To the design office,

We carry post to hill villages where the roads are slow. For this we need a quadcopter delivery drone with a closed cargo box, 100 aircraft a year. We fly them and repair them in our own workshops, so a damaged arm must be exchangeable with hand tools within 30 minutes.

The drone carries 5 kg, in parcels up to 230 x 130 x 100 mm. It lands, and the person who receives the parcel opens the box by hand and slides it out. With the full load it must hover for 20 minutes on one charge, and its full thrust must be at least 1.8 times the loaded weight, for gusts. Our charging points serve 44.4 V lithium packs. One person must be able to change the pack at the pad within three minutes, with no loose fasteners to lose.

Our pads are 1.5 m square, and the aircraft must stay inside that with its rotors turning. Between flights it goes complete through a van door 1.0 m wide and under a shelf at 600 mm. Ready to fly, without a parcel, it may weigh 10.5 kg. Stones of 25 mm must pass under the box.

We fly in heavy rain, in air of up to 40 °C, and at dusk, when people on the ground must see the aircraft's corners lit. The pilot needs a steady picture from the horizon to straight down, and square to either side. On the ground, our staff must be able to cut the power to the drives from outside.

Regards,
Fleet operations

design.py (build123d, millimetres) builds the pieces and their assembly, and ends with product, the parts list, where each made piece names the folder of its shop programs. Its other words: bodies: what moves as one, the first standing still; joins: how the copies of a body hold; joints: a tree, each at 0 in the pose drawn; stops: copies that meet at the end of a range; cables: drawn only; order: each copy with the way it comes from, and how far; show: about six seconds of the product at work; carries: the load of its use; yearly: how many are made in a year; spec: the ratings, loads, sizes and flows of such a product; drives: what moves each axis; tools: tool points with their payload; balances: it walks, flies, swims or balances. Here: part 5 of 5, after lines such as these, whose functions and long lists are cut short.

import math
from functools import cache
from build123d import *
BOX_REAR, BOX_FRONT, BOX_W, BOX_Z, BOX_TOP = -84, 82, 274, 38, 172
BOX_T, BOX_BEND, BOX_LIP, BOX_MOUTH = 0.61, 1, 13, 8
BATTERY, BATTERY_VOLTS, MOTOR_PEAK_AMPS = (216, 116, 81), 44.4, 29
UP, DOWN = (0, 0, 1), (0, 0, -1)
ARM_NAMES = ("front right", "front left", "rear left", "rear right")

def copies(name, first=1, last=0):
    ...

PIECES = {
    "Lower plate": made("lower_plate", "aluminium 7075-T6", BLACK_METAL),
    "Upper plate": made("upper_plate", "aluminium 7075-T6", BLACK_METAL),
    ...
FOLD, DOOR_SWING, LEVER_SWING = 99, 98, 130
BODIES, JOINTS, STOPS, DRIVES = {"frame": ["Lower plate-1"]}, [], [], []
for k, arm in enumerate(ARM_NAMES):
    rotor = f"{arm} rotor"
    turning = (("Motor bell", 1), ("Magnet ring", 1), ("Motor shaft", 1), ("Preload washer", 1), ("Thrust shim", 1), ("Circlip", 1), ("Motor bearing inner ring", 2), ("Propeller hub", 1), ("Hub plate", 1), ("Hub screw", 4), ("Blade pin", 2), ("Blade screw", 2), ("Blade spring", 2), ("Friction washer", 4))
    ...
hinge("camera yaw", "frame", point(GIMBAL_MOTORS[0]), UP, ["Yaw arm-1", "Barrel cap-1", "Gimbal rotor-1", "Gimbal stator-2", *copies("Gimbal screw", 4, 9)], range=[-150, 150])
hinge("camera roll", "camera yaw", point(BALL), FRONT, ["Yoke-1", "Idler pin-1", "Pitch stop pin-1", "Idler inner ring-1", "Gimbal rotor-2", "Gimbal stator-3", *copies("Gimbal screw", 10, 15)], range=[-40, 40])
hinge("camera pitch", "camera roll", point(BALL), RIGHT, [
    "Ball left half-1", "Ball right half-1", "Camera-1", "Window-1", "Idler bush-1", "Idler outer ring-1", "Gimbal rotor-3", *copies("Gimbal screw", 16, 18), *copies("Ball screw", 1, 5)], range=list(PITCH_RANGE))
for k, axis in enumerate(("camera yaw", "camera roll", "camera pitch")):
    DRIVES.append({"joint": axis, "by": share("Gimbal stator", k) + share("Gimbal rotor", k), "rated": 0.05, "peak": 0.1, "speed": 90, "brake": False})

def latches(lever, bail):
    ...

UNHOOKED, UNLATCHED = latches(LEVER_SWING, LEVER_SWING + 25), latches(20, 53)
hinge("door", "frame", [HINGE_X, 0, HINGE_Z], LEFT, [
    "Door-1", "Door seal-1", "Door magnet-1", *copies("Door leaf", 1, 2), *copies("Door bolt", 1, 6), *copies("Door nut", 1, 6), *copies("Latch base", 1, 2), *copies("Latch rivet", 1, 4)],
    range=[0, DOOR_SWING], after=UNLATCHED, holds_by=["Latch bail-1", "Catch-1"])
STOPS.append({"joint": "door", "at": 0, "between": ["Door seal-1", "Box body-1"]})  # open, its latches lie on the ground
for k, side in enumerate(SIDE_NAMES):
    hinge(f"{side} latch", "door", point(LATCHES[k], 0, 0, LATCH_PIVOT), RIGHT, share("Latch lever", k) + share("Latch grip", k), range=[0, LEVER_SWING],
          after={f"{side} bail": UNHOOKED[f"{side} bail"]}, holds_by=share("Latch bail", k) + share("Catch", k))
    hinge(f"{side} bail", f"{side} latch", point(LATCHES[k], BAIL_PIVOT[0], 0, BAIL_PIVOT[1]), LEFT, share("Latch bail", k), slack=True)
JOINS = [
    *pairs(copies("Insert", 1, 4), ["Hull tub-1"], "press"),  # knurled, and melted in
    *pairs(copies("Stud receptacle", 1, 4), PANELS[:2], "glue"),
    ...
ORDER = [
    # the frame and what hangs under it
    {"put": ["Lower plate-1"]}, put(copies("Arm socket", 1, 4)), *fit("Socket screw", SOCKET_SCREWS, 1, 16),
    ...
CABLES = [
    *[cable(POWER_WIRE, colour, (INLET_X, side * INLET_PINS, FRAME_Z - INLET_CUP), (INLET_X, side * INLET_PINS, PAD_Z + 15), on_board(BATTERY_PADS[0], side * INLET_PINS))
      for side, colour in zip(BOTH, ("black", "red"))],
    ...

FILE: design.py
def spin(turns, **camera):
    return {**{f"{arm} rotor": 360 * turns for arm in ARM_NAMES}, **{f"camera {axis}": angle for axis, angle in camera.items()}}


product = {
    "name": "Parcel quadcopter CT-HV-5D-4",
    "yearly": 100,
    "pieces": PIECES,
    "bodies": BODIES,
    "joins": JOINS,
    "joints": JOINTS,
    "stops": STOPS,
    "drives": DRIVES,
    "tools": [{"on": "Box body-1", "at": [0, 0, BOX_Z + BOX_T], "payload_kg": 5}],
    "balances": True,  # it flies
    "carries": [{"on": ["Box body-1"], "newtons": 50}],
    # At 15.5 kg it hovers at 3,480 rpm, 38 N and 1.1 N m a rotor; 4,800 rpm, or 5,000 in air of 40 °C, gives 72 N at 2.1 N m, 1.9 times its weight.
    # Rails:
    # 44.4 V (50.4 full), 45 A in hover and 116 A at peak: battery, anti-spark inlet, two 8 AWG leads, main switch and shunts on the power board, and from each of its four XT60 sockets
    #   a 14 AWG pair (29 A at peak) through the arm to a 60 A speed controller, whose three phase leads go to the stator. The rotors have no brake or encoder.
    #   The board's parts on this rail bear 75 V or more, and two surge diodes hold it under that.
    # 12 V, 3 A: converter on the power board, through a fuse each to the gimbal controller (1.5 A), the radio (0.5 A) and, by a lead through each arm, the four light boards (30 mA).
    # 5 V, 2 A, twice: two converters on the power board, to the flight controller's two inputs; it feeds positioning antenna, receiver and beacon. The range sensor hangs on the radio's 5 V serial port.
    #   The throttle signals go straight from the flight controller to the speed controllers, so either converter alone keeps it flying.
    # Gimbal: the controller drives the three motors (0.5 A each) and reads their encoders by leads down the hollow shafts; the last also serves the camera.
    # Stop: released, the arming button shorts the gates of the main switch, which cuts the drives and all else off the battery. In flight its contact is open, so a broken lead changes nothing.
    #   The flight controller starts disarmed, and stays so while the door contact is open or its lead is off; in flight it ignores the contact. Turning rotors are stopped from a distance, by the remote stop, and by themselves after landing.
    "cables": CABLES,
    "order": ORDER,
    "show": [
        {"light": True, "seconds": 0.3},
        {"move": spin(2, yaw=50, roll=15, pitch=-30), "seconds": 1.1},
        {"move": spin(6, yaw=-50, roll=-15, pitch=-90), "seconds": 1.5, "steady": True},
        {"move": spin(8, yaw=0, roll=0, pitch=0), "seconds": 1.1},
        {"move": latches(LEVER_SWING, 0.8 * LEVER_SWING), "seconds": 0.6},
        {"move": UNHOOKED, "seconds": 0.3},
        {"move": UNLATCHED, "seconds": 0.4},
        {"move": {"door": DOOR_SWING}, "seconds": 1.2}],
    "spec": {"grams": 9800, "volts": BATTERY_VOLTS, "watts": 1980, "run_hours": 0.34,  # mass with battery, without parcel: an estimate; power in hover at 15.5 kg in air of 40 °C
             "loads": [{"on": hub, "newtons": 72, "way": list(UP)} for hub in copies("Propeller hub", 1, 4)]}}
